We're going to bid for the regional public works agency's next tender. Its crews pour floors for depots, salt stores and open car parks, and finishing a slab still means somebody walking behind a power trowel half the night. They want a battery-driven troweling robot with two rotors. It should work the green concrete by itself along planned lanes under open sky, or from a remote control. Plan on 100 machines a year.

It has to cover at least 1.3 m in a pass, turn its rotors at 130 r/min or more, and leave no wheel marks. The slab bears 8 kPa on average with the blades flat. Friction can reach 0.5 on stiff concrete. The crew sets the blade angle by hand, from flat to at least 10°. A charge must last two hours of ordinary finishing, which means 100 r/min at a friction of about 0.3. Their chargers are 48 V, and nobody should have to lift a battery over 15 kg. The whole machine may weigh 225 kg and must fit on a goods hoist floor of 2.0 x 1.1 m. Two people push it over hard ground, and every pour has a crane with slings to set it on the slab.

The tender also asks for IP54, because slurry gets everywhere, and for a stop circuit to PL d. It must be possible to stop the robot at the machine and from the remote, and it must stop by itself if the radio drops out or if it touches somebody. The agency's own workshops will look after it with ordinary hand tools. Blades wear out, so they get changed on site, and one spare blade has to fit every position.

## Design

**Riding on the blades**

Wheels would mark the slab, so at work the rotors carry everything. I budget 195 kg, or 1,913 N: 956 N a rotor. Pressure settles the number of blades. One blade has about 256 x 92 mm of flat, or 0.0234 m². Twelve give 1,913 / 0.281 = 6.8 kPa. Four a rotor instead of six would give 10 kPa, over the limit.

The rotors stand side by side, 780 mm apart, each sweeping 737 mm. That covers 1,517 mm overall but leaves a 43 mm strip between the sweeps. Overlapping rotors would close it, but their blades would have to be geared in step across two spindles that tilt separately. Instead the robot must travel turned 25° from square: the rotors then pass 780 x cos 25° = 707 mm apart, and their sweeps overlap.

On stiff concrete a rotor needs 956 N x 0.238 m x 0.5 = 114 Nm, where 0.238 m is the blades' mean radius. A 6.4 Nm, 3,000 r/min servo motor on a 20:1 planetary reducer gives 6.4 x 20 x 0.94 = 120 Nm at 150 r/min. The margin is thin, but the reducer is rated at 210 Nm, so a 200 Nm peak is there for starting. One central motor would save a reducer, but its drive would have to cross both tilt axes of both rotors through jointed, sliding shafts. Two complete stacks of motor, reducer and spindle, each tilting as one, are simpler.

**Steering by leaning**

Different rotor speeds only turn the machine; they don't move it along. Leaning a rotor loads one side of its sweep, and the friction there pushes the robot. Each spindle hangs in a milled aluminium gimbal ring on 20 mm pins, and two 1,250 N servo cylinders tilt it. Their levers are 122 and 80 mm, which gives 152 Nm sideways and 100 Nm fore and aft. At 152 Nm the load moves 152 / 956 = 0.159 m off centre, and at a friction of 0.3 the push is 0.3 x 956 x 0.159 / 0.238 = 192 N a rotor.

With all six blades down, the same moment would put 159 + 152 / (3 x 0.238) = 372 N on the worst one. The opposite blade lifts, though, and the worst one then carries about 390 N. I design for 400 N. Full force on both tilts at once would make 182 Nm and overload that blade, so the control holds the two together to 152 Nm. The arm's 20 mm journal then sees 400 x 175 mm / 781 mm³ = 90 MPa. At its 1 mm fillet 83 MPa, about doubled by the notch, comes and goes each turn: 83 either side of the mean, where C45 bears about 170. Control works to ±4°. The cylinders' end buffers stop the tilt at about 4.3°, where the two rotors' flat blades are still about 10 mm apart.

The main shaft runs in two 30207 taper roller bearings, back to back. Their load centres are 76 mm apart, so steering puts 152 / 0.076 = 2 kN on each. The rotor hub is ductile iron, drawn onto a keyed 1:10 taper, so that reversing moments find no play.

**Twelve blades, two nuts**

Setting each arm by itself would mean twelve adjustments that never agree. Instead a bronze nut on a hollow M52 x 3 screw round the shaft pushes a disc down, and the disc bears on a roller lever on every arm. A travel of 10.3 mm gives 15°, in about three and a half turns. The fine thread locks itself: it climbs 3 / (π x 50) = 0.019, far under its friction of about 0.1.

The blades are 1.9 mm wear steel with both long edges turned up, so one blade runs in either direction. Each is riveted to an aluminium bar that rocks on a single shoulder screw; take that out and the blade comes off with its bar. The rivets run down the bar's middle, so that one riveted spare fits every position. A blade set 6 mm ahead would ease the worst roller by a tenth, but its spares would come in two hands. As it is, a blade that runs on its rear edge, 46 mm behind the arm and 32 mm below it, loads the roller on its 36 mm lever with up to 400 x (46 + 0.5 x 32) / 36 = 689 N. Tie rods join the arm tips.

**Frame, hoist and hard ground**

Two 38.1 mm square tubes run lengthwise and carry the gimbal hangers. Four arches of 19 mm tube reach out over the rotors, and the slings pass through them. Two slings may end up taking the whole weight, about 1,000 N an arch. With a lever of 144 mm from the rail, the 2 mm wall of the other frame tubes would see 144,000 / 645 = 223 MPa. S235 would be nearly at yield, and even S355 would have only 355 / 223 = 1.6, where lifting asks for 2 to yield. So the arches are S355 with a 3 mm wall: 144,000 / 835 = 172 MPa, which leaves 2.06, but only for upright slings and 204 kg. Slanting slings also bend the arches sideways; that must be worked out with the braces, or a spreader added. The arches' welds still have to be worked out. A 1 kN boot on the side bar puts at most 1,000 x 123 / 645 = 191 MPa in its middle strut, under S235's 235. A 200 N grab at an antenna is still to be calculated, down to the roof bows' feet.

For hard ground I considered a separate dolly, but it is never at the edge where the robot leaves the slab. So four castors stay on board, on two frames that slide on the arches. To keep hands off a hanging load, the crane must first set the blades on boards over 64 - 34 = 30 mm thick. The crew then backs out two hand pins a frame, slides it up 64 mm and pins it again. Once the crane has moved the robot from the boards to the slab, the wheels hang 34 mm over it. The price is that the change always needs the crane. Replacement castors must keep the 24 mm offset, since a wheel swung inwards passes a tilted blade by only a few millimetres (an estimate, to be tried with gauges).

**Keeping slurry out and current in**

The electrics sit on a folded deck above the rotors. A rubber collar closes each reducer's hole and gives by the 5 mm that the reducer moves there. Four fans draw air through filter mats, in at the left and out at the right. Motor and cylinder leads end in free loops that give with the tilt; the thickest, 16 mm, is laid out for bends of 56 mm. That is 3.5 diameters, and a moving lead wants about 5, so its loop must grow to 80 mm before release.

Each side has its own 48 V, 40 Ah pack, isolator pole, fuse and drives. The two positive rails are never joined; the returns share one bar. Ordinary finishing takes 956 x 0.238 x 0.3 = 68 Nm, which at 100 r/min is 715 W or 15 A. With losses and electronics I reckon on 19 A, so 40 / 19 = 2.1 h. The packs slide out through two doors after two thumb screws each. The antennas stand 866 mm apart, so 10 mm of error between them turns the heading by only 0.7°.

**Making a hundred a year**

At this volume I avoid dies. Frames are sawn or bent tube and laser-cut plate, welded and powder coated. Panels are 1.5 mm DC01, cut and folded with straight bends. Shafts, pins and nuts are turned. Only the sensor housings, four a machine, get a mould. Motors, reducers, cylinders, bearings, castors and electronics are bought, apart from one interface board.

The chassis is welded and coated first. Spindles are built on the bench and hung in it, then the reducers, motors, cylinders and complete rotors go on. Electrics, roof bows, panels, guards and castor frames follow, and the hood comes last. For service the hood lifts off by two grips after eight screws, with the antennas and beacon unplugged.

**What I can answer in the tender**

- Width: missed when driven square, with 1,517 mm over the blade tips but not as an unbroken band. The 43 mm strip waits for an overlapping lane, and two such lanes finish 2.25 m together. Turned, it finishes 707 + 737 = 1,444 mm unbroken; to be tested. The guard also keeps the blades 84 mm from a wall at the ends, and about 145 mm when turned, so borders stay handwork.
- Speed: met, 150 r/min. Torque: to be tested. At the 202 kg below it takes 118 of the 120 Nm, and the 2 Nm left will carry only 202 x 2 / 118 = 3 kg more, side edges included. Anything heavier needs a stronger motor.
- Wheel marks: met, with the castors pinned up.
- Pressure: met, 7.1 kPa on average at the 202 kg below. Hard steering puts about 17 kPa under one blade.
- Blade angle: met, 0 to 15° by hand.
- Two hours at 48 V: 2.1 h calculated at 195 kg and barely over 2.0 h at the 202 kg below, to be tested with the side edges on. Worn to 80%, a pack gives only about 1.6 h, so a larger one under 15 kg must be found. At full load, 49 A, a pack lasts about 50 minutes.
- Battery: met, 12.5 kg.
- Mass: met on paper. The parts add up to about 202 kg, over my own budget but under 225; to be weighed.
- Hoist floor: met, 1,685 mm long and 927 mm wide with the castors swung out.
- Crane and slings: open until the arches and their welds are worked out.
- Pushing by two people, planned lanes, driving by remote control and IP54: to be tested.
- Stops: a button at each end, the remote's stop contacts and the loss of its link all drop the contactor and the drives' torque through a PL d controller. The whole chain is still to be validated.
- Stopping on touch: a switching edge runs round the ends and corners, where the stopping distance is to be tested; missed along the middle 770 mm of each long side. Only range sensors watch there, and they are outside the safety chain. This comes first: a switching edge must close both gaps, past the swung-out castors, on a mount to be worked out within the hoist's 1.1 m. The model below doesn't have these side edges yet; they, the arches with their welds, and the motor leads' wider loops hold up its release.
- Hand tools: met for changing blades, missed for pressed-in bearings and bushes, which need a workshop press. So we offer spindles, hubs and the bronze nuts with their bearings and collars for exchange, ready pressed, with a puller for the hubs' tapers and a draw bolt for other bushes.
- One spare for every position: met. The blade fits all twelve, bare or ready riveted to its bar. The rollers' load is to be tested.

design.py (build123d, millimetres) builds the pieces and their assembly, and ends with product, the parts list, where each made piece names the folder of its shop programs. Its other words: bodies: what moves as one, the first standing still; joins: how the copies of a body hold; joints: a tree, each at 0 in the pose drawn; stops: copies that meet at the end of a range; loops: pins that close a linkage; couples: gears, screws, belts and cables; followers: pushed along until they touch; springs: their two ends; cables: drawn only; order: each copy with the way it comes from, and how far; show: about six seconds of the product at work; bends: pressed aside as the other moves; yearly: how many are made in a year; spec: the ratings, loads, sizes and flows of such a product; drives: what moves each axis. Part 1 of 4:

FILE: design.py
"""Twin-rotor concrete troweling robot, standing on its transport castors."""
from collections import namedtuple
from math import asin, atan, atan2, cos, degrees, hypot, radians, sin, sqrt, tan

from build123d import *


# ---------------------------------------------------------------- stock and threads
SHEET, BEND_R = 1.52, 1.5
PLATE = 12.7
TUBE, TUBE_WALL, TUBE_R = 19.05, 2, 3  # square tube of the side frames
COARSE = {3: 0.5, 4: 0.7, 5: 0.8, 6: 1, 8: 1.25, 10: 1.5, 12: 1.75}
CLEAR = {3: 3.4, 4: 4.5, 5: 5.5, 6: 6.6, 8: 9, 10: 11}
RUN = 0.04  # a journal's play in its bush
LEAD = 0.5  # lead-in chamfer
EDGE_BREAK = 0.3  # on cut edges that a hand meets; it is left out of the solids

# ---------------------------------------------------------------- body
BODY_X, BODY_Y, ROOF_Z, SKIRT_Z = 600, 276, 632, 252
ROOF_X, CHAMFER, RIM, SLOPE = 479, 31, 15, 28
FALL = tan(radians(SLOPE))
SHOULDER_Z = ROOF_Z - (BODY_X - ROOF_X) * FALL
SEAM_Z, SEAM, MITRE_GAP = 517, 1, 0.6
END_Z = 350  # where the ends begin to slope in
GRIP_W, GRIP_H = 86, 32
POCKET_W, POCKET_H, POCKET_D, POCKET_TAB, POCKET_WALL = 92, 42, 30, 16, 2
PANEL_Y = BODY_Y - SHEET  # outer face of a side panel
INNER_X, INNER_Y = BODY_X - SHEET, PANEL_Y - SHEET
PANEL_X, PANEL_TOP, PANEL_LIP = 566, 598, 18
DOOR_X0, DOOR_X1, DOOR_Z0, DOOR_Z1, DOOR_GAP = 51, 377, 384, 576, 2
REBATE, GASKET_W, GASKET_T, GASKET = 9, 3.5, 2, 1.4  # the foam's width, and its thickness as cut and squeezed
DOOR_Y = INNER_Y + GASKET  # inner face of a door
HINGE_X, HINGE_Y, HINGE_ZS = 367, 269.5, (425, 535)
JAMB = (DOOR_X1 - HINGE_X, PANEL_Y - HINGE_Y)  # an open door comes to rest against this edge
DOOR_SWING = 180 - degrees(atan(JAMB[1] / JAMB[0]) + asin((DOOR_Y + SHEET - HINGE_Y) / hypot(*JAMB)))
LATCH_X, LATCH_Z, LATCH_PEG = 84, 456, 50
VENT_X, VENT_Z, VENT, LOUVRES = 473, 479, 108, 9
FAN, FAN_T, FAN_BORE, FAN_HOLES = 92, 25, 88.2, 82.5  # 92 mm fan
MAT_D, MAT_T = 98, 2  # filter mat behind the louvres
POD_W, POD_OUT, POD_H, POD_CUT, POD_Z, POD_WALL = 76, 62, 62, 23, 368, 2.5
EYE_D, EYE_HOLE, EYE_PITCH = 16, 25.4 * 41 / 64, 26
POD_SCREW_X, POD_SCREW_Z, POD_LEAD_Z, DRAFT = 33.5, 26.5, 14, tan(radians(1))
POD_FILLET = POD_WALL / 2  # inside corners
STOP_Y, STOP_Z, STOP_HOLE = 195, 471, 22.3  # IEC 60947-5-1 panel hole
ISOLATOR_Z, ISOLATOR_W, ISOLATOR_BACK, ISOLATOR_BOSS, ISOLATOR_SCREWS = 530, 72, 46, 52, 56  # on the rear panel
ANTENNA_X, ANTENNA_D, POST_H, POST_D, POST_FOOT = 433, 165, 80, 25, 82
ANTENNA_THREAD, ANTENNA_PITCH, ANTENNA_STUD = 16, 1.5, 20  # M16 x 1.5, the hollow stud of a screw-mount antenna
POST_BORE, POST_TAP = ANTENNA_THREAD - ANTENNA_PITCH, ANTENNA_STUD + 4
FOOT, FOOT_T, FOOT_HOLES, POST_PCD = 86, 3.04, 70, 36
BEACON_HOLES, BEACON_X = (54, 48), -10
BEACON_PLUG_D, BEACON_PLUG_L = 15, 20  # M12 plug under the roof

# ---------------------------------------------------------------- chassis
RAIL, RAIL_WALL, RAIL_Y, RAIL_Z, RAIL_L = 38.1, 2.4, 200, 302, 1000
CROSS_W, CROSS_WALL = 25.4, 1.6
CROSS_L = 2 * RAIL_Y - RAIL
ARCH_X, ARCH_Y, ARCH_FOOT, ARCH_IN, ARCH_R, ARCH_WALL = 295, 401, 82, 150, 38, 3  # the slings lift by the arches
ARCH_Z = RAIL_Z - TUBE / 2
ARCH_PATH = [(0, ARCH_Y, ARCH_FOOT), (0, ARCH_Y, ARCH_Z), (0, ARCH_IN, ARCH_Z)]
BRACE_LINE = RAIL_Y + RAIL_Z  # y + z along the braces, which lie at 45 degrees
BRACE_L = (ARCH_Y - TUBE / 2 - (BRACE_LINE - RAIL_Z + TUBE)) * sqrt(2)
SIDE_BAR_Y, SIDE_BAR_L = 323, 2 * ARCH_X - TUBE
STRUT_L = (SIDE_BAR_Y - RAIL_Y) * sqrt(2) - TUBE / 2
FOOT_RAIL_Y, FOOT_RAIL_Z, FOOT_RAIL_LEAN = 330, 104, 10  # it clears a blade at full pitch and tilt
FOOT_RAIL_W, FOOT_RAIL_T, FOOT_RAIL_REACH = 12, 9.525, 59
DECK_Z = RAIL_Z + RAIL
FLOOR_Z = DECK_Z + SHEET  # top of the deck
DECK_LIP, DECK_LIP_X, DECK_LIP_Y, DECK_CUT, WELL_D, SPLASH_T = 29, 525, 208, 30, 140, 1.5
STUD_Z, STUD_HOLE, SIDE_STUD_XS, END_STUD_YS = 357, 7, (-450, 0, 450), (-150, 150)
CORNER_TOP, CORNER_STUD_X, CORNER_STUD_Y, CORNER_STUD_Z = 500, 548, 227, 488
BOW_X, BOW_R, BOW_WALL, PAD_T = ANTENNA_X + 35, 57, 1.5, 6.35
BOW_FOOT, BOW_SCREWS = (30, 72), 56
BOW_H = ROOF_Z - SHEET - PAD_T - TUBE / 2 - FLOOR_Z - FOOT_T
BOW_PATH = [(0, -RAIL_Y, 0), (0, -RAIL_Y, BOW_H), (0, RAIL_Y, BOW_H), (0, RAIL_Y, 0)]
GLAND_X, GLAND_Y, GLAND_HOLE, POD_GLAND_HOLE, CLINCH_HOLE = 330, 135, 16.5, 12.5, 5.4
EDGE_GLAND_X, EDGE_GLAND_Y = 20, 163

# ---------------------------------------------------------------- transport frames
LOCK_Z, LOCK_D, LOCK_THREAD, LOCK_TURNS = 178, 8, 10, 6
FRAME_LIFT, FRAME_PLAY, KEEPER_ZS = 64, 1.5, (93, 252)  # travel, play at each side, and the screws that end the travel
LEG_PAD_W, LEG_PAD_T, LEG_PAD_ZS = 17.462, 9.525, (KEEPER_ZS[0] + 3 + FRAME_LIFT, KEEPER_ZS[1] - 3)
CHEEK_W, CHEEK_T, CHEEK_ZS = 18, 2.28, (99, 243)
ARCH_SLEEVE, UPRIGHT_SLEEVE, PIN_SLEEVE = (14.287, 1.5), 12.7, 14.287  # welded through a tube where a screw passes
KEEPER_SEAT = TUBE / 2 + 1.5  # a keeper's sleeve stands proud, so that the screw's tip passes the guard screw's head
UPRIGHT_X, UPRIGHT_TOP = ARCH_X - TUBE - LEG_PAD_T - FRAME_PLAY, 266
BEAM_Z, BEAM_L = 140, 2 * UPRIGHT_X - TUBE
KICK_T, KICK_H, KICK_TAB = 3.04, 24, (60, 10)
CASTOR_X, CASTOR_H, WHEEL_D, WHEEL_W, TRAIL = 178, 114, 75, 32, 24  # a wheel swung inwards clears the blades at full tilt
BOSS, BOSS_H = 25.4, BEAM_Z - TUBE / 2 - CASTOR_H
CASTOR_TURNS = (-108, -66, 72, 114)

# ---------------------------------------------------------------- guards
GUARD_D, GUARD_WALL, RIB_WALL, GUARD_R = 28.575, 1.5, 2.4, 44
HOOP_X, HOOP_Y, HOOP_Z, HOOP_R, HOOP_TOP = 813, ARCH_Y, 83, 205, 148
BLOCK_L, BLOCK_W, BLOCK_Z0, BLOCK_Z1, BLOCK_SCREW_Z = 44.45, 34.925, 121, 154, 138
HOOP_END_X = ARCH_X + TUBE / 2 + BLOCK_L / 2
HOOP_PATH = [(HOOP_END_X, -HOOP_Y, HOOP_TOP), (HOOP_END_X, -HOOP_Y, HOOP_Z), (HOOP_X, -HOOP_Y, HOOP_Z),
             (HOOP_X, HOOP_Y, HOOP_Z), (HOOP_END_X, HOOP_Y, HOOP_Z), (HOOP_END_X, HOOP_Y, HOOP_TOP)]
HOOP_RADII = [GUARD_R, HOOP_R, HOOP_R, GUARD_R]
RIB_Y, RIB_KNEE_Z, RIB_APEX_Z, RIB_LEAN, RIB_END_X = 269, 147, 356, 55, 502
RIB_TURN = asin((RIB_Y - HOOP_Y + HOOP_R) / HOOP_R)  # how far round the hoop's corner a rib stands
RIB_X = HOOP_X - HOOP_R * (1 - cos(RIB_TURN))
RIB_APEX_X = RIB_X - (RIB_APEX_Z - RIB_KNEE_Z) / tan(radians(RIB_LEAN))
RIB_END_Z = RIB_APEX_Z - (RIB_APEX_X - RIB_END_X) * FALL
RIB_PATH = [(RIB_X, 0, HOOP_Z + 7), (RIB_X, 0, RIB_KNEE_Z), (RIB_APEX_X, 0, RIB_APEX_Z), (RIB_END_X, 0, RIB_END_Z)]
COPE_D = 30
BAR_D, BAR_R, BAR_Y, BAR_LAP = 9.525, 45, 326, 6
BAR_ZS = (285, 226, 167)  # where each bar crosses the ribs
BAR_FOOT_X, BAR_COPE_L = 420, 48  # where the middle bar's line meets the hoop's, and the length of the cut that seats it there
SPIGOT_D, SPIGOT_L, BRACKET_T = 27, 78, 9.525
SPIGOT_NOSE_D, SPIGOT_NOSE_L = 18, 35
HOOP_PLUG_D, HOOP_PLUG_L = 25.4, 20
BUMPER_OUT, BUMPER_CORE, BUMPER_H, BUMPER_END_X = 29.5, 22, 18, 385

# ---------------------------------------------------------------- rotors
ROTOR_X, BLADES = 390, 6
BLADE_Z, BLADE_T, BLADE_ROOT, BLADE_TIP, BLADE_W = 30, 1.9, 110, 366, 120
BLADE_LIP, BLADE_LIP_ANGLE, BLADE_BEND_R = 14, 15, 6
ROCK_X = (BLADE_ROOT + BLADE_TIP) / 2  # the hinge pin, over the blade's centre of gravity
BACK_W, BACK_H, BACK_L = 25.4, 15.875, 190
RIVET_XS, RIVET_HOLE, RIVET_SINK = (-80, -40, 40, 80), 4.1, 1.2
BACK_Z = BLADE_Z + BLADE_T + BACK_H / 2
ROCK_Z, ROCK_D, ROCK_L, ROCK_SEAT, ROCK_BUSH_L = 41, 6, 32, 8, 25  # shoulder screw, whose head passes over the blade's lip, and its bush
ARM_Z, ARM_AF, JOURNAL, TIP_D = 62, 22.225, 20, 12
ARM_ROOT, ARM_HEX0, ARM_HEX1, ARM_END, ARM_FILLET = 29, 75.5, 277, 300, 1
RETAIN_X, RETAIN_SLOT, RETAIN_FLOOR = 49, 6.8, 6.5
CLAMP_T, CLAMP_R, CLAMP_L, CLAMP_SCREWS = 2.66, 4, 42, 22
CLAMP_IN = ROCK_L - 2 * CLAMP_T
TIP_L, TIP_W, TIP_H, TIE_Y = 15.875, 44.45, 19.05, 15
TIP_X = ARM_HEX1 + 0.3 + TIP_L / 2
CLIP_X = TIP_X + TIP_L / 2 + 0.2
TIE_W, TIE_T, TIE_END = 12.7, 6.35, 9
TIE_SPAN = TIP_X - 2 * TIE_Y * cos(radians(30))
SPIDER_AF, SPIDER_D, SPIDER_H, HUB_D, HUB_TOP = 140, 150, 36, 52, 91
SPIDER_Z0, SPIDER_Z1 = ARM_Z - SPIDER_H / 2, ARM_Z + SPIDER_H / 2
SEAT_Z, RECESS_D, WASHER_T = 56, 46, 6.35
NIPPLE_X, NIPPLE_Y = 59, 39  # a grease nipple lies beside each arm and feeds the next one
LEVER_X, LEVER_Y, LEVER_Z, LEVER_T, ROLLER_D = ARM_HEX0, 36, 30, 9.525, 16
PITCH_MAX = 15
PITCH_STROKE = LEVER_Y * sin(radians(PITCH_MAX)) + LEVER_Z * (1 - cos(radians(PITCH_MAX)))
DISC_Z, DISC_D, DISC_T, DISC_BORE = ARM_Z + LEVER_Z + ROLLER_D / 2, 216, 4.76, 58
DRIVE_PIN_R, COLLAR_D, COLLAR_PCD, COLLAR_NECK, COLLAR_TOP = 53, 86, 75, 41, 160
THRUST_BORE, THRUST_D, THRUST_H, THRUST_Z = 50, 72, 12, 113  # 61910-2RS
ANVIL_HOLE, ANVIL_PCD, ANVIL_PINS = 8, 69, 6  # ways through the collar's flange to the bearing's outer ring
SPRING_D, SPRING_WIRE, SPRING_FREE, SPRING_COILS, SPRING_SEAT = 11.5, 1, 40, 8, 8
SPRING_L = DISC_Z - SPIDER_Z1 + SPRING_SEAT
NUT_Z, NUT_H, NUT_D, SCREW_D, SCREW_PITCH = THRUST_Z, 43, 88, 52, 3  # M52 x 3
HANDLE_L, HANDLE_Z, DRAG_Z = 60, 18.5, 30  # heights on the nut
CAP_Z, CAP_D, CAP_PCD, SCREW_Z = NUT_Z + NUT_H, 106, 92, THRUST_Z + THRUST_H + 2

# ---------------------------------------------------------------- spindles and gimbals
SHAFT_D, SHAFT_END_D, SHAFT_Z0, SHAFT_Z1 = 35, 30, SEAT_Z + 1, 312
TAPER, TAPER_Z = 1 / 10, HUB_TOP + 3  # the spider's seat, and where it would reach the shaft's full size
KEY_L, KEY_Z, HUB_KEY_L, HUB_KEY_Z = 36, SHAFT_Z1 - 20, 28, SHAFT_Z0 + 17  # DIN 6885 A 8 x 7
BEARING_D, BEARING_T, CUP_T, BEARING_Z0, BEARING_Z1 = 72, 18.25, 15, 176, 258  # 30207, back to back, load centres 76 apart
CUP_SEAT, CUP_WAY, CUP_ZS = BEARING_D - 0.03, BEARING_D + 1, (BEARING_Z0 + BEARING_T, BEARING_Z1 - BEARING_T)  # N7
SHAFT_NUT_D, SHAFT_NUT_H, SHAFT_PITCH = 50, 11, 1.5  # M35 x 1.5
HOUSING_D, HOUSING_FLAT, HOUSING_Z0, HOUSING_Z1, HOUSING_BORE = 130, 62, 170, 290, 62
REDUCER_D, REDUCER_H, REDUCER_PCD, REDUCER_SPIGOT, REDUCER_GRIP = 115, 135, 100, 80, 65
MOTOR_Z, MOTOR, MOTOR_H, MOTOR_PCD, MOTOR_SPIGOT, MOTOR_SHAFT = HOUSING_Z1 + REDUCER_H, 130, 165, 145, 110, 22
PIVOT_Z, PIVOT_D, PIVOT_GAP, TILT = 265, 20, 1.7, 4
HANGER_Y, RING_T, RING_X, RING_END, RING_BORE = 191, 31.75, 86, 38, 144
PIVOT_SHIM = 1  # picked to take up what welding does to the hangers' distance
RING_Y = HANGER_Y - PIVOT_GAP - PIVOT_SHIM
FORK, CYLINDER_W, EYE_REACH = 50.8, 47, 85  # EYE_REACH: trunnion to rod end at mid-stroke
SIDE_STROKE, FORE_STROKE = 18, 12  # the cylinders' end buffers stop each tilt at 4.3 degrees, with the blades 10 apart
SIDE_X, SIDE_Y, SIDE_Z, PUSH_ROD_L = 10, FORK / 2 - HANGER_Y, 143, 61  # trunnion of the side-tilt cylinder
CRANK_X, CRANK_Y, CRANK_SCREWS = SIDE_X - EYE_REACH - PUSH_ROD_L, SIDE_Y + 9, 48
FORE_X, FORE_Z = HOUSING_FLAT + 9, 185  # line of the fore-aft cylinder
YOKE_T, YOKE_H, YOKE_SCREWS = 31.75, PIVOT_Z - RING_T / 2 - FORE_Z, 44
CYLINDER_N, CYLINDER_SPEED = 1250, 40  # newtons, mm/s
MOTOR_NM, MOTOR_RPM, RATIO, EFFICIENCY = 6.4, 3000, 20, 0.94

# ---------------------------------------------------------------- electrics
PACK_X, PACK_Y, PACK_Z, PACK = 178, -60, 396, (220, 330, 165)
TRAY_Y0, TRAY_Y1, TRAY_LIP = -195, 205, 20  # from the pack's middle
PACK_SCREW_X, PACK_SCREW_Y, PACK_NUT_HOLE, SOCKET_Y, SOCKET_SCREWS = 75, -180, 8.75, 180, 76
CONTACT_X, CONTACT_Z, CONTACT_D, CONTACT_L = 14, 24, 8, 10
PACK_PIN_X, PACK_PIN_D, PACK_PIN_L, PACK_STOP = 85, 10, 19, (25.4, 12.7, 36)
# Units on the deck: middle, size of the foot and height, screw spacing in x and y
Unit = namedtuple("Unit", "places size screws")
UNITS = {
    "Rotor drive": Unit([(-352, 205), (352, 205)], (176, 100, 52), (162, 70)),
    "Tilt drive": Unit([(-378, -200), (378, -200)], (130, 76, 34), (116, 56)),
    "Computer": Unit([(-543, -20)], (84, 190, 58), (56, 176)),
    "Satellite receiver": Unit([(543, 70)], (84, 130, 40), (0, 116)),
    "Radio receiver": Unit([(543, -80)], (64, 100, 30), (0, 86)),
    "Converter": Unit([(-200, 228)], (110, 74, 32), (96, 0)),
    "Contactor": Unit([(46, 228)], (100, 56, 62), (86, 0)),
    "Main fuse": Unit([(0, -40)], (64, 110, 36), (0, 96)),
    "Safety controller": Unit([(0, 95)], (84, 100, 45), (0, 86)),
    "Return bar": Unit([(-82, 228)], (96, 32, 28), (82, 0)),
}
BOARD, BOARD_AT, BOARD_HOLES, STANDOFF_H = (160, 96, 1.6), (178, 208), (150, 86), 10
COUPLER, COUPLER_Y, COUPLER_Z = (19, 44, 12), -110, ROOF_Z - SHEET - PAD_T - TUBE  # under each roof bow


# ================================================================ sketches and features that pieces share
UP, DOWN = (Align.CENTER, Align.CENTER, Align.MIN), (Align.CENTER, Align.CENTER, Align.MAX)
X, Y, Z = Vector(1, 0, 0), Vector(0, 1, 0), Vector(0, 0, 1)
SIDES = (-1, 1)
# kind: through, blind, flat (flat-bottomed), tap, blind tap, ream, blind ream; sink: depth of a 90 degree countersink
Bore = namedtuple("Bore", "at along d depth kind sink", defaults=["through", 0])


def rounded(points, radii, close=False):
    """A wire through the points, with an arc at each corner that has a radius."""
    points = [Vector(p) for p in points]
    radii = list(radii) if close else [0, *radii, 0]
    corners = []
    for k, (p, r) in enumerate(zip(points, radii)):
        if r:
            a, b = ((q - p).normalized() for q in (points[k - 1], points[(k + 1) % len(points)]))
            half = radians(a.get_angle(b)) / 2
            corners.append([p + a * (r / tan(half)), p + (a + b).normalized() * (r / sin(half) - r), p + b * (r / tan(half))])
        else:
            corners.append([p])
    edges = []
    for here, onward in zip(corners, corners[1:] + corners[:close]):
        if len(here) == 3:
            edges.append(Edge.make_three_point_arc(*here))
        if (onward[0] - here[-1]).length > 1e-6:
            edges.append(Edge.make_line(here[-1], onward[0]))
    return Wire(edges)


def outline(plane, *corners):
    """A sketch through corners (u, v) or (u, v, radius), facing as the plane does."""
    if sum(a[0] * b[1] - a[1] * b[0] for a, b in zip(corners, corners[1:] + corners[:1])) < 0:
        corners = corners[::-1]
    face = Face(rounded([c[:2] for c in corners], [c[2] if len(c) > 2 else 0 for c in corners], close=True))
    return plane * (face if face.normal_at().Z > 0 else -face)


def both_ways(*corners):
    """The corners of a right half, followed by those of the left."""
    return [*corners, *[(-c[0], *c[1:]) for c in reversed(corners)]]


def lathe(*corners):
    """The half section of a round piece, from corners (diameter, z)."""
    return outline(Plane.XZ, *[(c[0] / 2, *c[1:]) for c in corners])


def folded(plane, points, t=SHEET, r=BEND_R):
    """The section of a folded sheet; the metal lies to the right of the line through the points."""
    near = [Vector(p) for p in points]
    ways = [(b - a).normalized() for a, b in zip(near, near[1:])]
    right = [w.cross(Z) for w in ways]
    far = [p + (m + n) * (t / (1 + m.dot(n))) for p, m, n in zip(near, right[:1] + right, right + right[-1:])]
    outside = [a.cross(b).Z < 0 for a, b in zip(ways, ways[1:])]
    faces = rounded(near, [r + t * o for o in outside]), rounded(far, [r + t * (not o) for o in outside])
    face = Face(Wire([*faces[0].edges(), Edge.make_line(near[-1], far[-1]), *faces[1].edges(), Edge.make_line(far[0], near[0])]))
    return plane * (face if face.normal_at().Z > 0 else -face)


def box_tube(w=TUBE, h=TUBE, wall=TUBE_WALL, plane=Plane.XY):
    with BuildSketch(plane) as section:
        RectangleRounded(w, h, TUBE_R)
        RectangleRounded(w - 2 * wall, h - 2 * wall, max(TUBE_R - wall, 0.5), mode=Mode.SUBTRACT)
    return section.sketch


def round_stock(d, wall, plane):
    with BuildSketch(plane) as section:
        Circle(d / 2)
        if wall:
            Circle(d / 2 - wall, mode=Mode.SUBTRACT)
    return section.sketch


def start_of(path):
    a, b, c = (Vector(p) for p in path[:3])
    return Plane(a, x_dir=(b - a).cross(c - b), z_dir=b - a)


def ring_of(d, count, start=0):
    """Points evenly spaced on a circle."""
    return [(d / 2 * cos(radians(start + 360 * k / count)), d / 2 * sin(radians(start + 360 * k / count))) for k in range(count)]


def grid_of(dx, dy):
    return sorted({(i * dx / 2, j * dy / 2) for i in SIDES for j in SIDES})


def pilot(bore):
    """Diameter and full depth of the drill that begins a bore."""
    if "tap" in bore.kind:
        return round(bore.d - COARSE[bore.d] + 0.01, 1), bore.depth + 3 * COARSE[bore.d] * ("blind" in bore.kind)
    if "ream" in bore.kind:
        return bore.d - (0.5 if bore.d > 13 else 0.2), bore.depth + ("blind" in bore.kind and bore.d <= 13)
    return bore.d, bore.depth


def lead_in(bore):
    """The chamfer at a bore's mouth; every bush's seat has one."""
    return bore.sink or (LEAD if "ream" in bore.kind and bore.d >= 10 else 0)


def flanged_seat(at, along, d, depth):
    """A flanged bush is pressed in at this end, where the chamfer clears the radius under its flange."""
    return Bore(at, along, d, depth, "ream", {12: 1.2, 23: 1.7}[d])


def drill(bores):
    """Cuts the bores into the part that is being built."""
    for bore in bores:
        d, depth = pilot(bore)
        section = [(0, 0), (bore.d + 2 * lead_in(bore), 0), (bore.d, lead_in(bore)), (bore.d, bore.depth)]
        if "blind" in bore.kind:
            section += [(d, bore.depth), (d, depth)] * (d < bore.d) + [(0, depth + 0.3 * d)]
        else:
            section += [(0, bore.depth)]
        revolve(Plane(bore.at, z_dir=bore.along) * lathe(*dict.fromkeys(section)), Axis(bore.at, bore.along), mode=Mode.SUBTRACT)


def stud_end(d, tip, shoulder, pitch=None):
    """Corners of a male thread, from its chamfered tip to the relief at its shoulder."""
    pitch, way = pitch or COARSE[d], 1 if shoulder > tip else -1
    root, relief = round(d - 1.4 * pitch, 1), shoulder - way * relief_width(pitch)
    return [(root, tip), (d, tip + way * (d - root) / 2), (d, relief), (root, relief), (root, shoulder)]


def relief_width(pitch):
    return next(w for w in (2, 2.65, 3.15, 4.15, 6) if w >= 1.75 * pitch)


# ================================================================ body
def hood_blank(crown, turns):
    """Part of the crown, with a chamfer and a rim folded down each side; the seams and mitres are welded and dressed."""
    edge = BODY_Y - CHAMFER
    root, deep = edge - 2.5, CHAMFER + RIM + 2
    crown, mitres = [Vector(p) for p in crown], [tan(radians(turn / 2)) for turn in turns]
    first, last = (crown[k] + (crown[onward] - crown[k]).normalized() * SHEET * mitres[k] for k, onward in ((0, 1), (-1, -2)))
    with BuildPart() as blank:
        extrude(folded(Plane.XZ, [first, *crown[1:-1], last]), root, both=True)
        for a, b, ma, mb in zip(crown, crown[1:], mitres, mitres[1:]):
            start, run = Vector(a.X, 0, a.Y), Vector(b.X - a.X, 0, b.Y - a.Y)
            across = Plane(start, x_dir=Y, z_dir=run)
            beside = Plane(start, x_dir=run, z_dir=-Y)
            u0, u1 = MITRE_GAP * ma, run.length - MITRE_GAP * mb
            with BuildPart(mode=Mode.PRIVATE) as flange:
                section = folded(across.offset((BEND_R + SHEET) * ma), [(root, 0), (edge, 0), (BODY_Y, -CHAMFER), (BODY_Y, -CHAMFER - RIM)])
                extrude(section, run.length - (BEND_R + SHEET) * (ma + mb))
                extrude(outline(beside, (u0 - ma, 1), (u1 + mb, 1), (u1 - mb * deep, -deep), (u0 + ma * deep, -deep)), -2 * BODY_Y, mode=Mode.INTERSECT)
                mirror(about=Plane.XZ)
            add(flange.part)
    return blank.part


def make_hood_roof():
    with BuildPart() as roof:
        add(hood_blank([(-ROOF_X, ROOF_Z), (ROOF_X, ROOF_Z)], (SLOPE, SLOPE)))
        with BuildSketch(Plane.XY.offset(ROOF_Z)):
            with Locations((-ANTENNA_X, 0), (ANTENNA_X, 0)):
                Circle(POST_PCD / 2 + 7)
                with Locations(*grid_of(FOOT_HOLES, FOOT_HOLES)):
                    Circle(CLEAR[5] / 2)
            Circle(BEACON_PLUG_D / 2 + 1.5)
            with Locations(*grid_of(*BEACON_HOLES)):
                Circle(CLINCH_HOLE / 2)
        extrude(amount=-SHEET, mode=Mode.SUBTRACT)
    return roof.part


def make_hood_end():
    with BuildPart() as end:
        add(hood_blank([(ROOF_X, ROOF_Z), (BODY_X, SHOULDER_Z), (BODY_X, SEAM_Z + SEAM / 2)], (SLOPE, 90 - SLOPE, 0)))
        grip = both_ways((GRIP_W / 2, SEAM_Z), (GRIP_W / 2, SEAM_Z + GRIP_H, 2))
        extrude(outline(Plane.YZ, *grip), BODY_X + 1, mode=Mode.SUBTRACT)
    return end.part


def make_grip_pocket():
    """A closed box behind a hand hole of the hood, bonded by its flange; its sill sheds water outward."""
    with BuildPart() as pocket:
        high, behind = POCKET_H + 2 * POCKET_WALL, (Align.CENTER, Align.MAX, Align.MIN)
        Box(POCKET_W + 2 * POCKET_WALL, POCKET_D + POCKET_WALL, high, align=behind)
        fillet(pocket.edges().group_by(Axis.Y)[0], 2 * POCKET_WALL)
        Box(POCKET_W + 2 * POCKET_TAB, POCKET_WALL, high, align=behind)
        with Locations((0, -POCKET_WALL, POCKET_WALL)):
            Box(POCKET_W, POCKET_D - POCKET_WALL, POCKET_H, align=behind, mode=Mode.SUBTRACT)
        fillet(pocket.edges(Select.LAST).group_by(Axis.Y)[0], POCKET_WALL)
        with Locations((0, 0, POCKET_WALL)):
            Box(GRIP_W, POCKET_WALL, GRIP_H - POCKET_WALL, align=behind, mode=Mode.SUBTRACT)
        with Locations((0, SHEET, 0)):
            Box(GRIP_W - SEAM, SHEET, POCKET_WALL, align=behind)
    return pocket.part


def make_end_panel():
    """The end wall with its chamfers, and rims that run on down the slope."""
    rim_x, rise = BODY_X - CHAMFER - RIM, RIM / cos(radians(SLOPE))
    heel_x = BODY_X - (END_Z - SKIRT_Z) / FALL
    toe_x, top, fold_x = heel_x - rise / FALL, SEAM_Z - SEAM / 2, BODY_X - 3
    plan = [(toe_x, BODY_Y), (BODY_X - CHAMFER, BODY_Y), (BODY_X, BODY_Y - CHAMFER)]
    with BuildPart() as panel:
        extrude(folded(Plane.XY, plan + [(x, -y) for x, y in reversed(plan)]), ROOF_Z)
        side = outline(Plane.XZ, (BODY_X + 1, top), (rim_x, top), (rim_x, END_Z - (BODY_X - rim_x) * FALL + rise), (toe_x, SKIRT_Z, 0.8),
                       (heel_x, SKIRT_Z), (fold_x, END_Z - 3 * FALL), (BODY_X + 1, END_Z - 3 * FALL))
        extrude(side, BODY_Y + 1, both=True, mode=Mode.INTERSECT)
        drill([Bore((BODY_X, -STOP_Y, STOP_Z), -X, STOP_HOLE, SHEET)])
    return panel.part


def side_panel(doors):
    inset, top = BODY_X - PANEL_X, PANEL_TOP - 5
    shoulder = SHOULDER_Z - inset * tan(radians(45 - SLOPE / 2))
    knee = END_Z - inset * FALL + 3
    with BuildPart() as panel:
        corners = both_ways((PANEL_X - (knee - SKIRT_Z) / FALL, SKIRT_Z), (PANEL_X, knee), (PANEL_X, shoulder), (PANEL_X - (top - shoulder) / FALL, top))
        extrude(outline(Plane.XZ, *corners), -SHEET)
        extrude(folded(Plane.YZ, [(0, top), (0, PANEL_TOP), (PANEL_LIP, PANEL_TOP)]), ROOF_X - 24, both=True)
        with BuildSketch(Plane.XZ):
            for s in SIDES:
                with Locations((s * ARCH_X, SKIRT_Z)):
                    RectangleRounded(TUBE + 3, 2 * (RAIL_Z + 1.5 - SKIRT_Z), 2)
                with Locations((s * VENT_X, VENT_Z)):
                    Circle(FAN_BORE / 2)
                    with Locations(*grid_of(FAN_HOLES, FAN_HOLES)):
                        Circle(CLEAR[4] / 2)
                with Locations((s * VENT_X, POD_Z + POD_LEAD_Z)):
                    Circle(POD_GLAND_HOLE / 2)
                with Locations((s * VENT_X, POD_Z + POD_SCREW_Z)):
                    with Locations(*grid_of(2 * POD_SCREW_X, 0)):
                        Circle(CLEAR[4] / 2)
                if doors:
                    with Locations((s * (DOOR_X0 + DOOR_X1) / 2, (DOOR_Z0 + DOOR_Z1) / 2)):
                        RectangleRounded(DOOR_X1 - DOOR_X0, DOOR_Z1 - DOOR_Z0, 2)
            if not doors:
                with Locations((0, ISOLATOR_Z)):
                    Circle(ISOLATOR_BOSS / 2 + 0.5)
                    with Locations(*grid_of(ISOLATOR_SCREWS, ISOLATOR_SCREWS)):
                        Circle(CLEAR[4] / 2)
        extrude(amount=-SHEET, mode=Mode.SUBTRACT)
    return panel.part


def make_front_panel():
    return side_panel(doors=True)


def make_rear_panel():
    return side_panel(doors=False)


def door(side):
    with BuildPart() as leaf:
        with BuildSketch(Plane.XZ):
            with Locations((side * (DOOR_X0 + DOOR_X1) / 2, (DOOR_Z0 + DOOR_Z1) / 2)):
                RectangleRounded(DOOR_X1 - DOOR_X0 - 2 * DOOR_GAP, DOOR_Z1 - DOOR_Z0 - 2 * DOOR_GAP, 2)
            with Locations((side * LATCH_X, LATCH_Z)):
                Circle(9.6, mode=Mode.SUBTRACT)
                with Locations((0, LATCH_PEG)):
                    Circle(4.1, mode=Mode.SUBTRACT)
        extrude(amount=SHEET)
    return leaf.part


def make_left_door():
    return door(-1)


def make_right_door():
    return door(1)


def door_surround(outside):
    """A strip along a doorway's sill, latch side and head; a lip seal closes the hinge side."""
    h, end, inner = (DOOR_Z1 - DOOR_Z0) / 2, HINGE_X + 1, DOOR_X0 + REBATE
    return outline(Plane.XZ, (end, h + outside), (DOOR_X0 - outside, h + outside, 2), (DOOR_X0 - outside, -h - outside, 2), (end, -h - outside),
                   (end, REBATE - h), (inner, REBATE - h, 3), (inner, h - REBATE, 3), (end, h - REBATE))


def make_door_rebate():
    with BuildPart() as rebate:
        extrude(door_surround(14), SHEET / 2, both=True)
    return rebate.part


def make_door_gasket():
    with BuildPart() as gasket:
        extrude(door_surround(GASKET_W - REBATE), GASKET_T / 2, both=True)
    return gasket.part


POD_FACES = [Pos(s * (POD_W - POD_CUT) / 2, abs(s) * POD_CUT / 2 - POD_OUT) * Rot(0, 0, 45 * s) * Rot(90, 0, 0) for s in (-1, 0, 1)]
POD_BOSSES = [Plane((s * POD_SCREW_X, 0, POD_SCREW_Z), z_dir=-Y) for s in SIDES]
EYE_BORES = [Bore((face * Pos(0, y)).position, -Plane(face).z_dir, EYE_HOLE, POD_WALL) for face in POD_FACES for _, y in grid_of(0, EYE_PITCH)]


def pod_form(wall):
    """The pod's outside, or the room that lies so far within it."""
    half, high, cut, deep = POD_W / 2 - wall, POD_H / 2 - wall, wall * tan(radians(22.5)), POD_OUT - wall
    side = (POD_OUT - POD_CUT - cut) / (1 - DRAFT)
    with BuildPart() as form:
        extrude(outline(Plane.XY, *both_ways((half, 0), (half - side * DRAFT, -side), (POD_W / 2 - POD_CUT - cut, -deep))), POD_H, both=True)
        extrude(outline(Plane.ZY, *both_ways((high, 0), (high - POD_W * DRAFT, -POD_W))), POD_W, both=True, mode=Mode.INTERSECT)
    return form.part


def pod_room():
    """The inside, less the two screw bosses; its corners are rounded by half the wall."""
    with BuildPart() as room:
        add(pod_form(POD_WALL))
        for boss in POD_BOSSES:
            revolve(boss * lathe((0, 0), (8, 0), (9.2, POD_OUT), (0, POD_OUT)), Axis(boss.origin, Y), mode=Mode.SUBTRACT)
        fillet(room.edges() - room.faces().sort_by(Axis.Y)[-1].edges(), POD_FILLET)
    return room.part


def pod_moulding():
    with BuildPart() as pod:
        add(pod_form(0))
        add(pod_room(), mode=Mode.SUBTRACT)
        for boss in POD_BOSSES:
            revolve(boss * lathe((0, 0), (3.5, 0), (2.8, 38), (0, 38)), Axis(boss.origin, Y), mode=Mode.SUBTRACT)
    return pod.part


def make_sensor_pod():
    """Three ultrasonic rangers look out through its three faces."""
    with BuildPart() as pod:
        add(pod_moulding())
        drill(EYE_BORES)
    return pod.part


def make_antenna_plate():
    with BuildPart() as plate:
        with BuildSketch():
            RectangleRounded(FOOT, FOOT, 3)
            Circle(POST_BORE / 2 + 2, mode=Mode.SUBTRACT)
            with Locations(*grid_of(FOOT_HOLES, FOOT_HOLES), *ring_of(POST_PCD, 3)):
                Circle(CLEAR[4] / 2, mode=Mode.SUBTRACT)
        extrude(amount=FOOT_T)
    return plate.part


POST_OUTSIDE = [(POST_D - 1, POST_H), (POST_D, POST_H - LEAD), (POST_D, 12), (POST_D + 2, 11), (POST_FOOT - 3, 11), (POST_FOOT, 9.5), (POST_FOOT, 0)]
POST_INSIDE = [(POST_BORE, 0), (POST_BORE, POST_H - POST_TAP), (ANTENNA_THREAD, POST_H - POST_TAP), (ANTENNA_THREAD, POST_H)]
POST_BORES = [Bore((x, y, 0), Z, 4, 6, "blind tap") for x, y in ring_of(POST_PCD, 3)]


def make_antenna_post():
    with BuildPart() as post:
        revolve(lathe(*POST_OUTSIDE, *POST_INSIDE), Axis.Z)
        drill(POST_BORES)
    return post.part


# ================================================================ chassis
def make_rail():
    with BuildPart() as rail:
        extrude(box_tube(RAIL, RAIL, RAIL_WALL, Plane.YZ), RAIL_L / 2, both=True)
    return rail.part


CROSS_BORES = [Bore((0, 0, -RAIL / 2), Z, 4, CROSS_WALL)]  # vent


def make_cross_member():
    with BuildPart() as member:
        extrude(box_tube(CROSS_W, RAIL, CROSS_WALL, Plane.YZ), CROSS_L / 2, both=True)
        drill(CROSS_BORES)
    return member.part


ARCH_BORES = [Bore((-TUBE / 2, ARCH_Y, BLOCK_SCREW_Z), X, 14.5, TUBE)]


def make_arch():
    with BuildPart() as arch:
        sweep(box_tube(wall=ARCH_WALL, plane=start_of(ARCH_PATH)), rounded(ARCH_PATH, [ARCH_R]))
        drill(ARCH_BORES)
    return arch.part


def make_arch_sleeve():
    with BuildPart() as tube:
        extrude(round_stock(*ARCH_SLEEVE, Plane.YZ), TUBE / 2, both=True)
    return tube.part


VENT_BORES = [Bore((0, 0, -TUBE / 2), Z, 3, TUBE_WALL)]  # lets the air out of a tube that is welded shut


def vented_tube(length, mitres=(0, 0)):
    """Square tube along x; a mitre of 45 degrees leaves the underside longer."""
    a, b = (TUBE * tan(radians(m)) for m in mitres)
    with BuildPart() as tube:
        extrude(box_tube(plane=Plane.YZ), length / 2 + TUBE, both=True)
        cuts = outline(Plane.XZ, (-length / 2 - a, -TUBE), (length / 2 + b, -TUBE), (length / 2 - b, TUBE), (a - length / 2, TUBE))
        extrude(cuts, TUBE, both=True, mode=Mode.INTERSECT)
        drill(VENT_BORES)
    return tube.part


def make_brace():
    return vented_tube(BRACE_L, (45, 45))


def make_middle_strut():
    return vented_tube(STRUT_L, (45, 0))


def make_side_bar():
    return vented_tube(SIDE_BAR_L)


def make_foot_rail():
    """Keeps a boot from the blades between two braces; it is set back for the castors to swivel."""
    end, mitre = SIDE_BAR_L / 2, FOOT_RAIL_W * sqrt(2)
    with BuildPart() as rail:
        corners = both_ways((end - FOOT_RAIL_REACH, 0, 60), (end, FOOT_RAIL_REACH), (end, FOOT_RAIL_REACH - mitre),
                            (end - FOOT_RAIL_REACH - FOOT_RAIL_W + mitre, -FOOT_RAIL_W, 60 + FOOT_RAIL_W))
        extrude(outline(Plane.XY, *corners), FOOT_RAIL_T)
    return rail.part


PIVOT_BORE = flanged_seat((0, -PLATE / 2, 0), Y, 23, PLATE)
TRUNNION_BORE = flanged_seat((SIDE_X, PLATE / 2, SIDE_Z - PIVOT_Z), -Y, 12, PLATE)
HANGER_BORES = [bore._replace(at=Vector(bore.at) + bore.along * PLATE, along=-bore.along) for bore in (PIVOT_BORE, TRUNNION_BORE)]
BRIDGE_Z, BRIDGE_W = SIDE_Z + 42, 19.05


def make_pivot_hanger():
    with BuildPart() as hanger:
        extrude(outline(Plane.XZ, *both_ways((24, -26, 16), (45, RAIL_Z - PIVOT_Z))), PLATE / 2, both=True)
        drill([PIVOT_BORE])
    return hanger.part


def make_cylinder_hanger():
    low = SIDE_Z - PIVOT_Z - 19
    with BuildPart() as hanger:
        extrude(outline(Plane.XZ, (45, RAIL_Z - PIVOT_Z), (-45, RAIL_Z - PIVOT_Z), (SIDE_X - 19, low + 70, 30), (SIDE_X - 19, low, 10),
                        (SIDE_X + 19, low, 10), (SIDE_X + 19, low + 70, 30)), PLATE / 2, both=True)
        drill(HANGER_BORES)
    return hanger.part


def make_fork_cheek():
    low, high = SIDE_Z - PIVOT_Z - 19, BRIDGE_Z - PIVOT_Z + 20
    with BuildPart() as cheek:
        extrude(outline(Plane.XZ, (SIDE_X - 19, low, 10), (SIDE_X + 19, low, 10), (SIDE_X + 19, high, 4), (SIDE_X - 19, high, 4)), PLATE / 2, both=True)
        drill([TRUNNION_BORE])
    return cheek.part


def make_fork_bridge():
    with BuildPart() as bridge:
        Box(BRIDGE_W, FORK, BOSS)
    return bridge.part


SPIGOT_OUTSIDE = [(SPIGOT_NOSE_D - 2, SPIGOT_L + SPIGOT_NOSE_L), (SPIGOT_NOSE_D, SPIGOT_L + SPIGOT_NOSE_L - 4), (SPIGOT_NOSE_D, SPIGOT_L),
                  (SPIGOT_D, SPIGOT_L), (SPIGOT_D, 0)]
SPIGOT_BORE = 12.7


def make_guard_spigot():
    with BuildPart() as spigot:
        revolve(lathe(*SPIGOT_OUTSIDE, (SPIGOT_BORE, 0), (SPIGOT_BORE, SPIGOT_L + SPIGOT_NOSE_L)), Axis.Z)
    return spigot.part


def make_spigot_bracket():
    """Square to the spigot, from its foot up to the side of the rail."""
    rail = RAIL_Y + RAIL / 2 - RIB_Y
    with BuildPart() as bracket:
        extrude(outline(Plane.XY, (17, -17, 4), (17, 15, 2), (0, 15, 2), (0, 40, 10), (rail + 14, 108, 5), (rail, 108), (rail, 72), (-20, -17, 4)), BRACKET_T / 2, both=True)
    return bracket.part


LEG_PAD_BORES = [Bore((-LEG_PAD_T / 2, 0, z), X, LOCK_D + 0.6, LEG_PAD_T) for z in (LOCK_Z, LOCK_Z + FRAME_LIFT)]


def make_leg_pad():
    """The rail that a transport frame slides on, with a hole for the lock pin at each end of the travel."""
    with BuildPart() as pad:
        with Locations((0, 0, LEG_PAD_ZS[0])):
            Box(LEG_PAD_T, LEG_PAD_W, LEG_PAD_ZS[1] - LEG_PAD_ZS[0], align=UP)
        drill(LEG_PAD_BORES)
    return pad.part


UNIT_SCREWS = [(x + dx, y + dy) for unit in UNITS.values() for x, y in unit.places for dx, dy in grid_of(*unit.screws)]
FOOT_SCREWS = [(x, y + s * BOW_SCREWS / 2) for x, y in grid_of(2 * BOW_X, 2 * RAIL_Y) for s in SIDES]
GLANDS = grid_of(2 * GLAND_X, 2 * GLAND_Y)
EDGE_GLANDS = [(s * EDGE_GLAND_X, EDGE_GLAND_Y) for s in SIDES]
BOARD_POSTS = [*grid_of(*BOARD_HOLES), *grid_of(0, BOARD_HOLES[1])]
BOARD_SCREWS = [(BOARD_AT[0] + dx, BOARD_AT[1] + dy) for dx, dy in BOARD_POSTS]


def make_deck():
    """The floor of the electrics bay, with a lip for the panels on each side."""
    fold = BEND_R + SHEET + 1.5
    with BuildPart() as deck:
        quarter = [(INNER_X - fold, DECK_LIP_Y + 2), (INNER_X, DECK_LIP_Y + 2), (INNER_X, INNER_Y - DECK_CUT), (INNER_X - DECK_CUT, INNER_Y),
                   (DECK_LIP_X + 2, INNER_Y), (DECK_LIP_X + 2, INNER_Y - fold)]
        extrude(outline(Plane.XY, *both_ways(*[(x, -y) for x, y in reversed(quarter)], *quarter)), SHEET)
        extrude(folded(Plane.YZ, both_ways((INNER_Y, DECK_LIP), (INNER_Y, 0))), DECK_LIP_X, both=True)
        extrude(folded(Plane.XZ, both_ways((INNER_X, DECK_LIP), (INNER_X, 0))), DECK_LIP_Y, both=True)
        with BuildSketch():
            with Locations(*grid_of(2 * ROTOR_X, 0)):
                Circle(WELL_D / 2)
            with Locations(*GLANDS):
                Circle(GLAND_HOLE / 2)
            with Locations(*EDGE_GLANDS):
                Circle(POD_GLAND_HOLE / 2)
            with Locations(*UNIT_SCREWS, *FOOT_SCREWS):
                Circle(CLINCH_HOLE / 2)
            with Locations(*BOARD_SCREWS):
                Circle(2.1)
        extrude(amount=SHEET, mode=Mode.SUBTRACT)
        drill([Bore((x, -BODY_Y, STUD_Z - DECK_Z), Y, STUD_HOLE, 2 * BODY_Y) for x in SIDE_STUD_XS])
        drill([Bore((-BODY_X, y, STUD_Z - DECK_Z), X, STUD_HOLE, 2 * BODY_X) for y in END_STUD_YS])
    return deck.part


CORNER_H = CORNER_TOP - FLOOR_Z
CORNER_HOLE_Z = CORNER_STUD_Z - FLOOR_Z - CORNER_H / 2


def make_corner_post():
    with BuildPart() as post:
        plan = [(DECK_LIP_X + 6, INNER_Y), (INNER_X - DECK_CUT, INNER_Y), (INNER_X, INNER_Y - DECK_CUT), (INNER_X, DECK_LIP_Y + 7)]
        extrude(folded(Plane.XY, plan), CORNER_H / 2, both=True)
        for s in SIDES:
            drill([Bore((CORNER_STUD_X, INNER_Y, s * CORNER_HOLE_Z), -Y, STUD_HOLE, SHEET), Bore((INNER_X, CORNER_STUD_Y, s * CORNER_HOLE_Z), -X, STUD_HOLE, SHEET)])
    return post.part


BOW_BORES = [Bore((0, 100, BOW_H - TUBE / 2), Z, 3, BOW_WALL)]  # vent


def make_roof_bow():
    with BuildPart() as bow:
        sweep(box_tube(wall=BOW_WALL, plane=start_of(BOW_PATH)), rounded(BOW_PATH, [BOW_R, BOW_R]))
        drill(BOW_BORES)
    return bow.part


def make_bow_foot():
    with BuildPart() as foot:
        with BuildSketch():
            RectangleRounded(*BOW_FOOT, 4)
            with Locations(*grid_of(0, BOW_SCREWS)):
                Circle(CLEAR[4] / 2, mode=Mode.SUBTRACT)
        extrude(amount=FOOT_T)
    return foot.part


ROOF_PAD_BORES = [Bore((x, y, PAD_T), -Z, 4, PAD_T, "tap") for x, y in grid_of(FOOT_HOLES, FOOT_HOLES)]


def make_roof_pad():
    with BuildPart() as pad:
        with BuildSketch():
            RectangleRounded(FOOT, FOOT, 4)
            Circle(POST_PCD / 2 + 7, mode=Mode.SUBTRACT)
        extrude(amount=PAD_T)
        drill(ROOF_PAD_BORES)
    return pad.part


PACK_HOLES = [(s * PACK_SCREW_X, PACK_SCREW_Y) for s in SIDES]
SOCKET_HOLES = [(s * SOCKET_SCREWS / 2, SOCKET_Y) for s in SIDES]


def make_battery_tray():
    """Its sides are folded up to guide the pack, its ends down to stand on the deck."""
    half, leg = PACK[0] / 2 + 2, PACK_Z - FLOOR_Z
    with BuildPart() as tray:
        extrude(folded(Plane.YZ, [(TRAY_Y0, -leg), (TRAY_Y0, 0), (TRAY_Y1, 0), (TRAY_Y1, -leg)]), half - 4, both=True)
        extrude(folded(Plane.XZ, both_ways((-half, TRAY_LIP), (-half, 0))), PACK[1] / 2 - 10, both=True)
        with BuildSketch():
            with Locations(*SOCKET_HOLES):
                Circle(CLINCH_HOLE / 2)
            with Locations(*PACK_HOLES):
                Circle(PACK_NUT_HOLE / 2)
        extrude(amount=-SHEET, mode=Mode.SUBTRACT)
    return tray.part


PACK_STOP_BORES = [Bore((0, -PACK_STOP[1] / 2, CONTACT_Z), Y, PACK_PIN_D, PACK_STOP[1], "ream")]


def make_pack_stop():
    with BuildPart() as stop:
        Box(*PACK_STOP, align=UP)
        drill(PACK_STOP_BORES)
    return stop.part


PACK_PIN_OUTSIDE = [(4, PACK_PIN_L), (PACK_PIN_D + 0.04, PACK_PIN_L - 7), (PACK_PIN_D + 0.04, -PACK_STOP[1])]


def make_pack_pin():
    """Its cone gathers the pack from anywhere between the tray's lips before the contacts meet; then it holds the pack's rear end."""
    with BuildPart() as pin:
        revolve(lathe((0, PACK_PIN_L), *PACK_PIN_OUTSIDE, (0, -PACK_STOP[1])), Axis.Z)
    return pin.part


# ================================================================ transport frames
UPRIGHT_BORES = [Bore((-TUBE / 2, 0, z - ARCH_FOOT), X, d, TUBE) for z, d in ((KEEPER_ZS[0], 12.8), (KEEPER_ZS[1], 12.8), (LOCK_Z, 14.5))]


def make_upright():
    with BuildPart() as upright:
        extrude(box_tube(), UPRIGHT_TOP - ARCH_FOOT)
        drill(UPRIGHT_BORES)
    return upright.part


UPRIGHT_SLEEVE_BORES = [Bore((TUBE / 2, 0, 0), -X, 6, TUBE / 2 + KEEPER_SEAT, "tap")]
PIN_SLEEVE_BORES = [Bore((TUBE / 2, 0, 0), -X, LOCK_THREAD, TUBE, "tap")]


def tapped_sleeve(d, bores):
    with BuildPart() as bar:
        extrude(round_stock(d, 0, Plane.YZ.offset(TUBE / 2)), -bores[0].depth)
        drill(bores)
    return bar.part


def make_upright_sleeve():
    return tapped_sleeve(UPRIGHT_SLEEVE, UPRIGHT_SLEEVE_BORES)


def make_pin_sleeve():
    return tapped_sleeve(PIN_SLEEVE, PIN_SLEEVE_BORES)


def make_guide_cheek():
    """Two on an upright make the channel that runs on a leg pad."""
    with BuildPart() as cheek:
        with BuildSketch(Plane.XZ):
            RectangleRounded(CHEEK_W, CHEEK_ZS[1] - CHEEK_ZS[0], 2)
        extrude(amount=CHEEK_T / 2, both=True)
    return cheek.part


BEAM_BORES = [Bore((s * CASTOR_X, 0, TUBE / 2), -Z, 11, TUBE) for s in SIDES]

def make_castor_beam():
    with BuildPart() as beam:
        extrude(box_tube(plane=Plane.YZ), BEAM_L / 2, both=True)
        drill(BEAM_BORES)
    return beam.part


def make_kick_strip():
    with BuildPart() as strip:
        corners = both_ways((BEAM_L / 2 - 4, 0), (BEAM_L / 2 - 4, KICK_H, 2), (KICK_TAB[0] / 2, KICK_H, 2), (KICK_TAB[0] / 2, KICK_H + KICK_TAB[1], 2))
        extrude(outline(Plane.XZ, *corners), KICK_T)
    return strip.part


BOSS_BORES = [Bore((0, 0, BOSS_H), -Z, 12, BOSS_H, "tap")]


def make_castor_boss():
    with BuildPart() as boss:
        Box(BOSS, BOSS, BOSS_H, align=UP)
        drill(BOSS_BORES)
    return boss.part


LOCK_PIN_L, LOCK_PIN_NOSE = 27.5, 10
LOCK_PIN_OUTSIDE = [(LOCK_D - 3, LOCK_PIN_L), (LOCK_D, LOCK_PIN_L - 2), (LOCK_D, LOCK_PIN_L - LOCK_PIN_NOSE), *stud_end(LOCK_THREAD, LOCK_PIN_L - LOCK_PIN_NOSE, 0)[1:],
                    (12, 0), (12, -30), (17, -30), (18, -30.5), (18, -42)]


def make_lock_pin():
    """Screwed home by hand in an upright; its plain nose enters the leg pad and carries the robot."""
    with BuildPart() as pin:
        revolve(lathe((0, LOCK_PIN_L), *LOCK_PIN_OUTSIDE, (0, LOCK_PIN_OUTSIDE[-1][1])), Axis.Z)
    return pin.part


# ================================================================ guards
HOOP_BORES = [Bore((HOOP_END_X - GUARD_D / 2, s * ARCH_Y, BLOCK_SCREW_Z), X, CLEAR[8], 2 * GUARD_WALL) for s in SIDES]


def make_guard_hoop():
    with BuildPart() as hoop:
        sweep(round_stock(GUARD_D, GUARD_WALL, start_of(HOOP_PATH)), rounded(HOOP_PATH, HOOP_RADII))
        drill(HOOP_BORES)
    return hoop.part


HOOP_PLUG_BORES = [Bore((-HOOP_PLUG_D / 2, 0, BLOCK_SCREW_Z - HOOP_TOP), X, 8, 15, "blind tap")]


def make_hoop_plug():
    """Welded into an end of the hoop, it takes the screw that draws hoop and block against the arch."""
    with BuildPart() as plug:
        Cylinder(HOOP_PLUG_D / 2, HOOP_PLUG_L, align=DOWN)
        drill(HOOP_PLUG_BORES)
    return plug.part


def rib_cope(side):
    """The saddle that seats a rib on the hoop."""
    along = Vector(-side * sin(RIB_TURN), cos(RIB_TURN), 0)
    return Bore(Vector(RIB_X, 0, HOOP_Z + (GUARD_D - COPE_D) / 2) - along * 16, along, COPE_D, 32, "flat")


def guard_rib(side):
    with BuildPart() as rib:
        sweep(round_stock(GUARD_D, RIB_WALL, start_of(RIB_PATH)), rounded(RIB_PATH, [GUARD_R, GUARD_R]))
        drill([rib_cope(side)])
    return rib.part


def make_left_rib():
    return guard_rib(1)


def make_right_rib():
    return guard_rib(-1)


def bar_path(k):
    """A bar crosses the inside of both ribs, then falls along the sides to the hoop.

    The upper and lower bars lap against its inside; the middle one ends beside the rotor, and stands on top of it, clear of a tilted blade.
    """
    lean, apart, across = radians(RIB_LEAN), (GUARD_D + BAR_D) / 2, HOOP_Y - BAR_Y
    corners = [Vector(RIB_X - (z - RIB_KNEE_Z) / tan(lean) - apart / sin(lean), BAR_Y, z) for z in BAR_ZS]
    aim = Vector(HOOP_END_X + GUARD_R, BAR_Y, HOOP_Z + GUARD_R) - corners[0]  # the upper bar meets the hoop's upturn squarely
    fall = aim.normalized()
    run, slant = (BAR_ZS[k] - HOOP_Z, -fall.Z) if k else (aim.length + GUARD_R, 1)
    splay = atan2(across, run) - asin(apart / hypot(across, run))
    leg = (fall * cos(splay) / slant + Y * sin(splay)) * sqrt(across ** 2 + run ** 2 - apart ** 2)
    end = (BAR_FOOT_X, HOOP_Y, HOOP_Z) if k == 1 else corners[k] + leg + leg.normalized() * BAR_LAP
    half = [tuple(corners[k]), tuple(end)]
    return [(x, -y, z) for x, y, z in reversed(half)] + half


def bar_cope(side):
    """The saddle that seats an end of the middle bar on the hoop."""
    rise = Vector(0, side * (BAR_Y - HOOP_Y), BAR_ZS[1] - HOOP_Z).normalized()
    return Bore(Vector(BAR_FOOT_X - BAR_D / 2, side * HOOP_Y, HOOP_Z) + rise * (GUARD_D - COPE_D) / 2, X, COPE_D, BAR_COPE_L, "flat")


def guard_bar(k, copes=()):
    with BuildPart() as bar:
        sweep(round_stock(BAR_D, 0, start_of(bar_path(k))), rounded(bar_path(k), [BAR_R, BAR_R]))
        drill(copes)
    return bar.part


def make_upper_bar():
    return guard_bar(0)


def make_middle_bar():
    return guard_bar(1, [bar_cope(s) for s in SIDES])


def make_lower_bar():
    return guard_bar(2)


BLOCK_H, BLOCK_SOCKET = BLOCK_Z1 - BLOCK_Z0, 30
BLOCK_BORES = [Bore(((BLOCK_SOCKET - GUARD_D) / 2, 0, 0), Z, BLOCK_SOCKET, HOOP_TOP - BLOCK_Z0, "flat"),
               Bore((-BLOCK_L / 2, 0, BLOCK_SCREW_Z - BLOCK_Z0), X, CLEAR[8], 10)]


def make_hoop_block():
    with BuildPart() as block:
        Box(BLOCK_L, BLOCK_W, BLOCK_H, align=UP)
        drill(BLOCK_BORES)
    return block.part


# ================================================================ gimbals
RING_PIVOTS = [*[flanged_seat((s * RING_X, 0, 0), -s * X, 23, RING_X - HOUSING_FLAT) for s in SIDES],
               *[Bore((0, s * RING_Y, 0), -s * Y, 12, 20, "blind tap") for s in SIDES]]
CRANK_HOLES = [(s * CRANK_SCREWS / 2, CRANK_Y + PLATE / 2) for s in SIDES]
YOKE_HOLES = [(FORE_X + s * YOKE_SCREWS / 2, EYE_REACH) for s in SIDES]
RING_BORES = [Bore((x, y, RING_T / 2), -Z, CLEAR[8], RING_T) for x, y in CRANK_HOLES + YOKE_HOLES]
WING_X, WING_Y = FORE_X + FORK / 2 + PLATE, EYE_REACH + YOKE_T / 2
RING_LIGHT_D, RING_LIGHT_YS = 44, (-116, 124)


def ring_outline():
    return outline(Plane.XY, (RING_END, -RING_Y, 6), (RING_END, -130, 30), (RING_X, -55, 30), (RING_X, 36, 12), (WING_X, 66, 12), (WING_X, WING_Y, 6),
                   (RING_END, WING_Y, 12), (RING_END, RING_Y, 6), (-RING_END, RING_Y, 6), (-RING_END, 130, 30), (-RING_X, 55, 30), (-RING_X, -55, 30),
                   (-RING_END, -130, 30), (-RING_END, -RING_Y, 6))


def ring_opening():
    flat = HOUSING_FLAT + PIVOT_GAP
    return outline(Plane.XY, *both_ways((flat, -RING_BORE / 2, 46), (flat, RING_BORE / 2, 46)))


def make_gimbal_ring():
    """Swings about y in the hangers and carries the spindle about x; its wing holds the fore-aft cylinder."""
    with BuildPart() as ring:
        extrude(ring_outline(), RING_T / 2, both=True)
        extrude(ring_opening(), RING_T, both=True, mode=Mode.SUBTRACT)
        with Locations(*[(0, y) for y in RING_LIGHT_YS]):
            Cylinder(RING_LIGHT_D / 2, RING_T, mode=Mode.SUBTRACT)
        drill(RING_PIVOTS + RING_BORES)
    return ring.part


INNER_AF, OUTER_AF, PIN_HEAD, PIN_THREAD = 28.575, 23.812, 8, 17
INNER_JOURNAL, OUTER_JOURNAL = RING_X - HOUSING_FLAT + PIVOT_GAP, HANGER_Y - RING_Y + PLATE + 0.6


def pin_outside(journal):
    return [*stud_end(12, PIN_THREAD, 0), (PIVOT_D - RUN - 1, 0), (PIVOT_D - RUN, -LEAD), (PIVOT_D - RUN, -journal)]


def gimbal_pin(journal, af):
    with BuildPart() as pin:
        revolve(lathe((0, PIN_THREAD), *pin_outside(journal), (0, -journal)), Axis.Z)
        with BuildSketch(Plane.XY.offset(-journal)):
            RegularPolygon(af / 2, 6, major_radius=False)
        extrude(amount=-PIN_HEAD)
    return pin.part


def make_inner_pin():
    """The two heads run on the flanges of the ring's bushes, and centre the spindle."""
    return gimbal_pin(INNER_JOURNAL, INNER_AF)
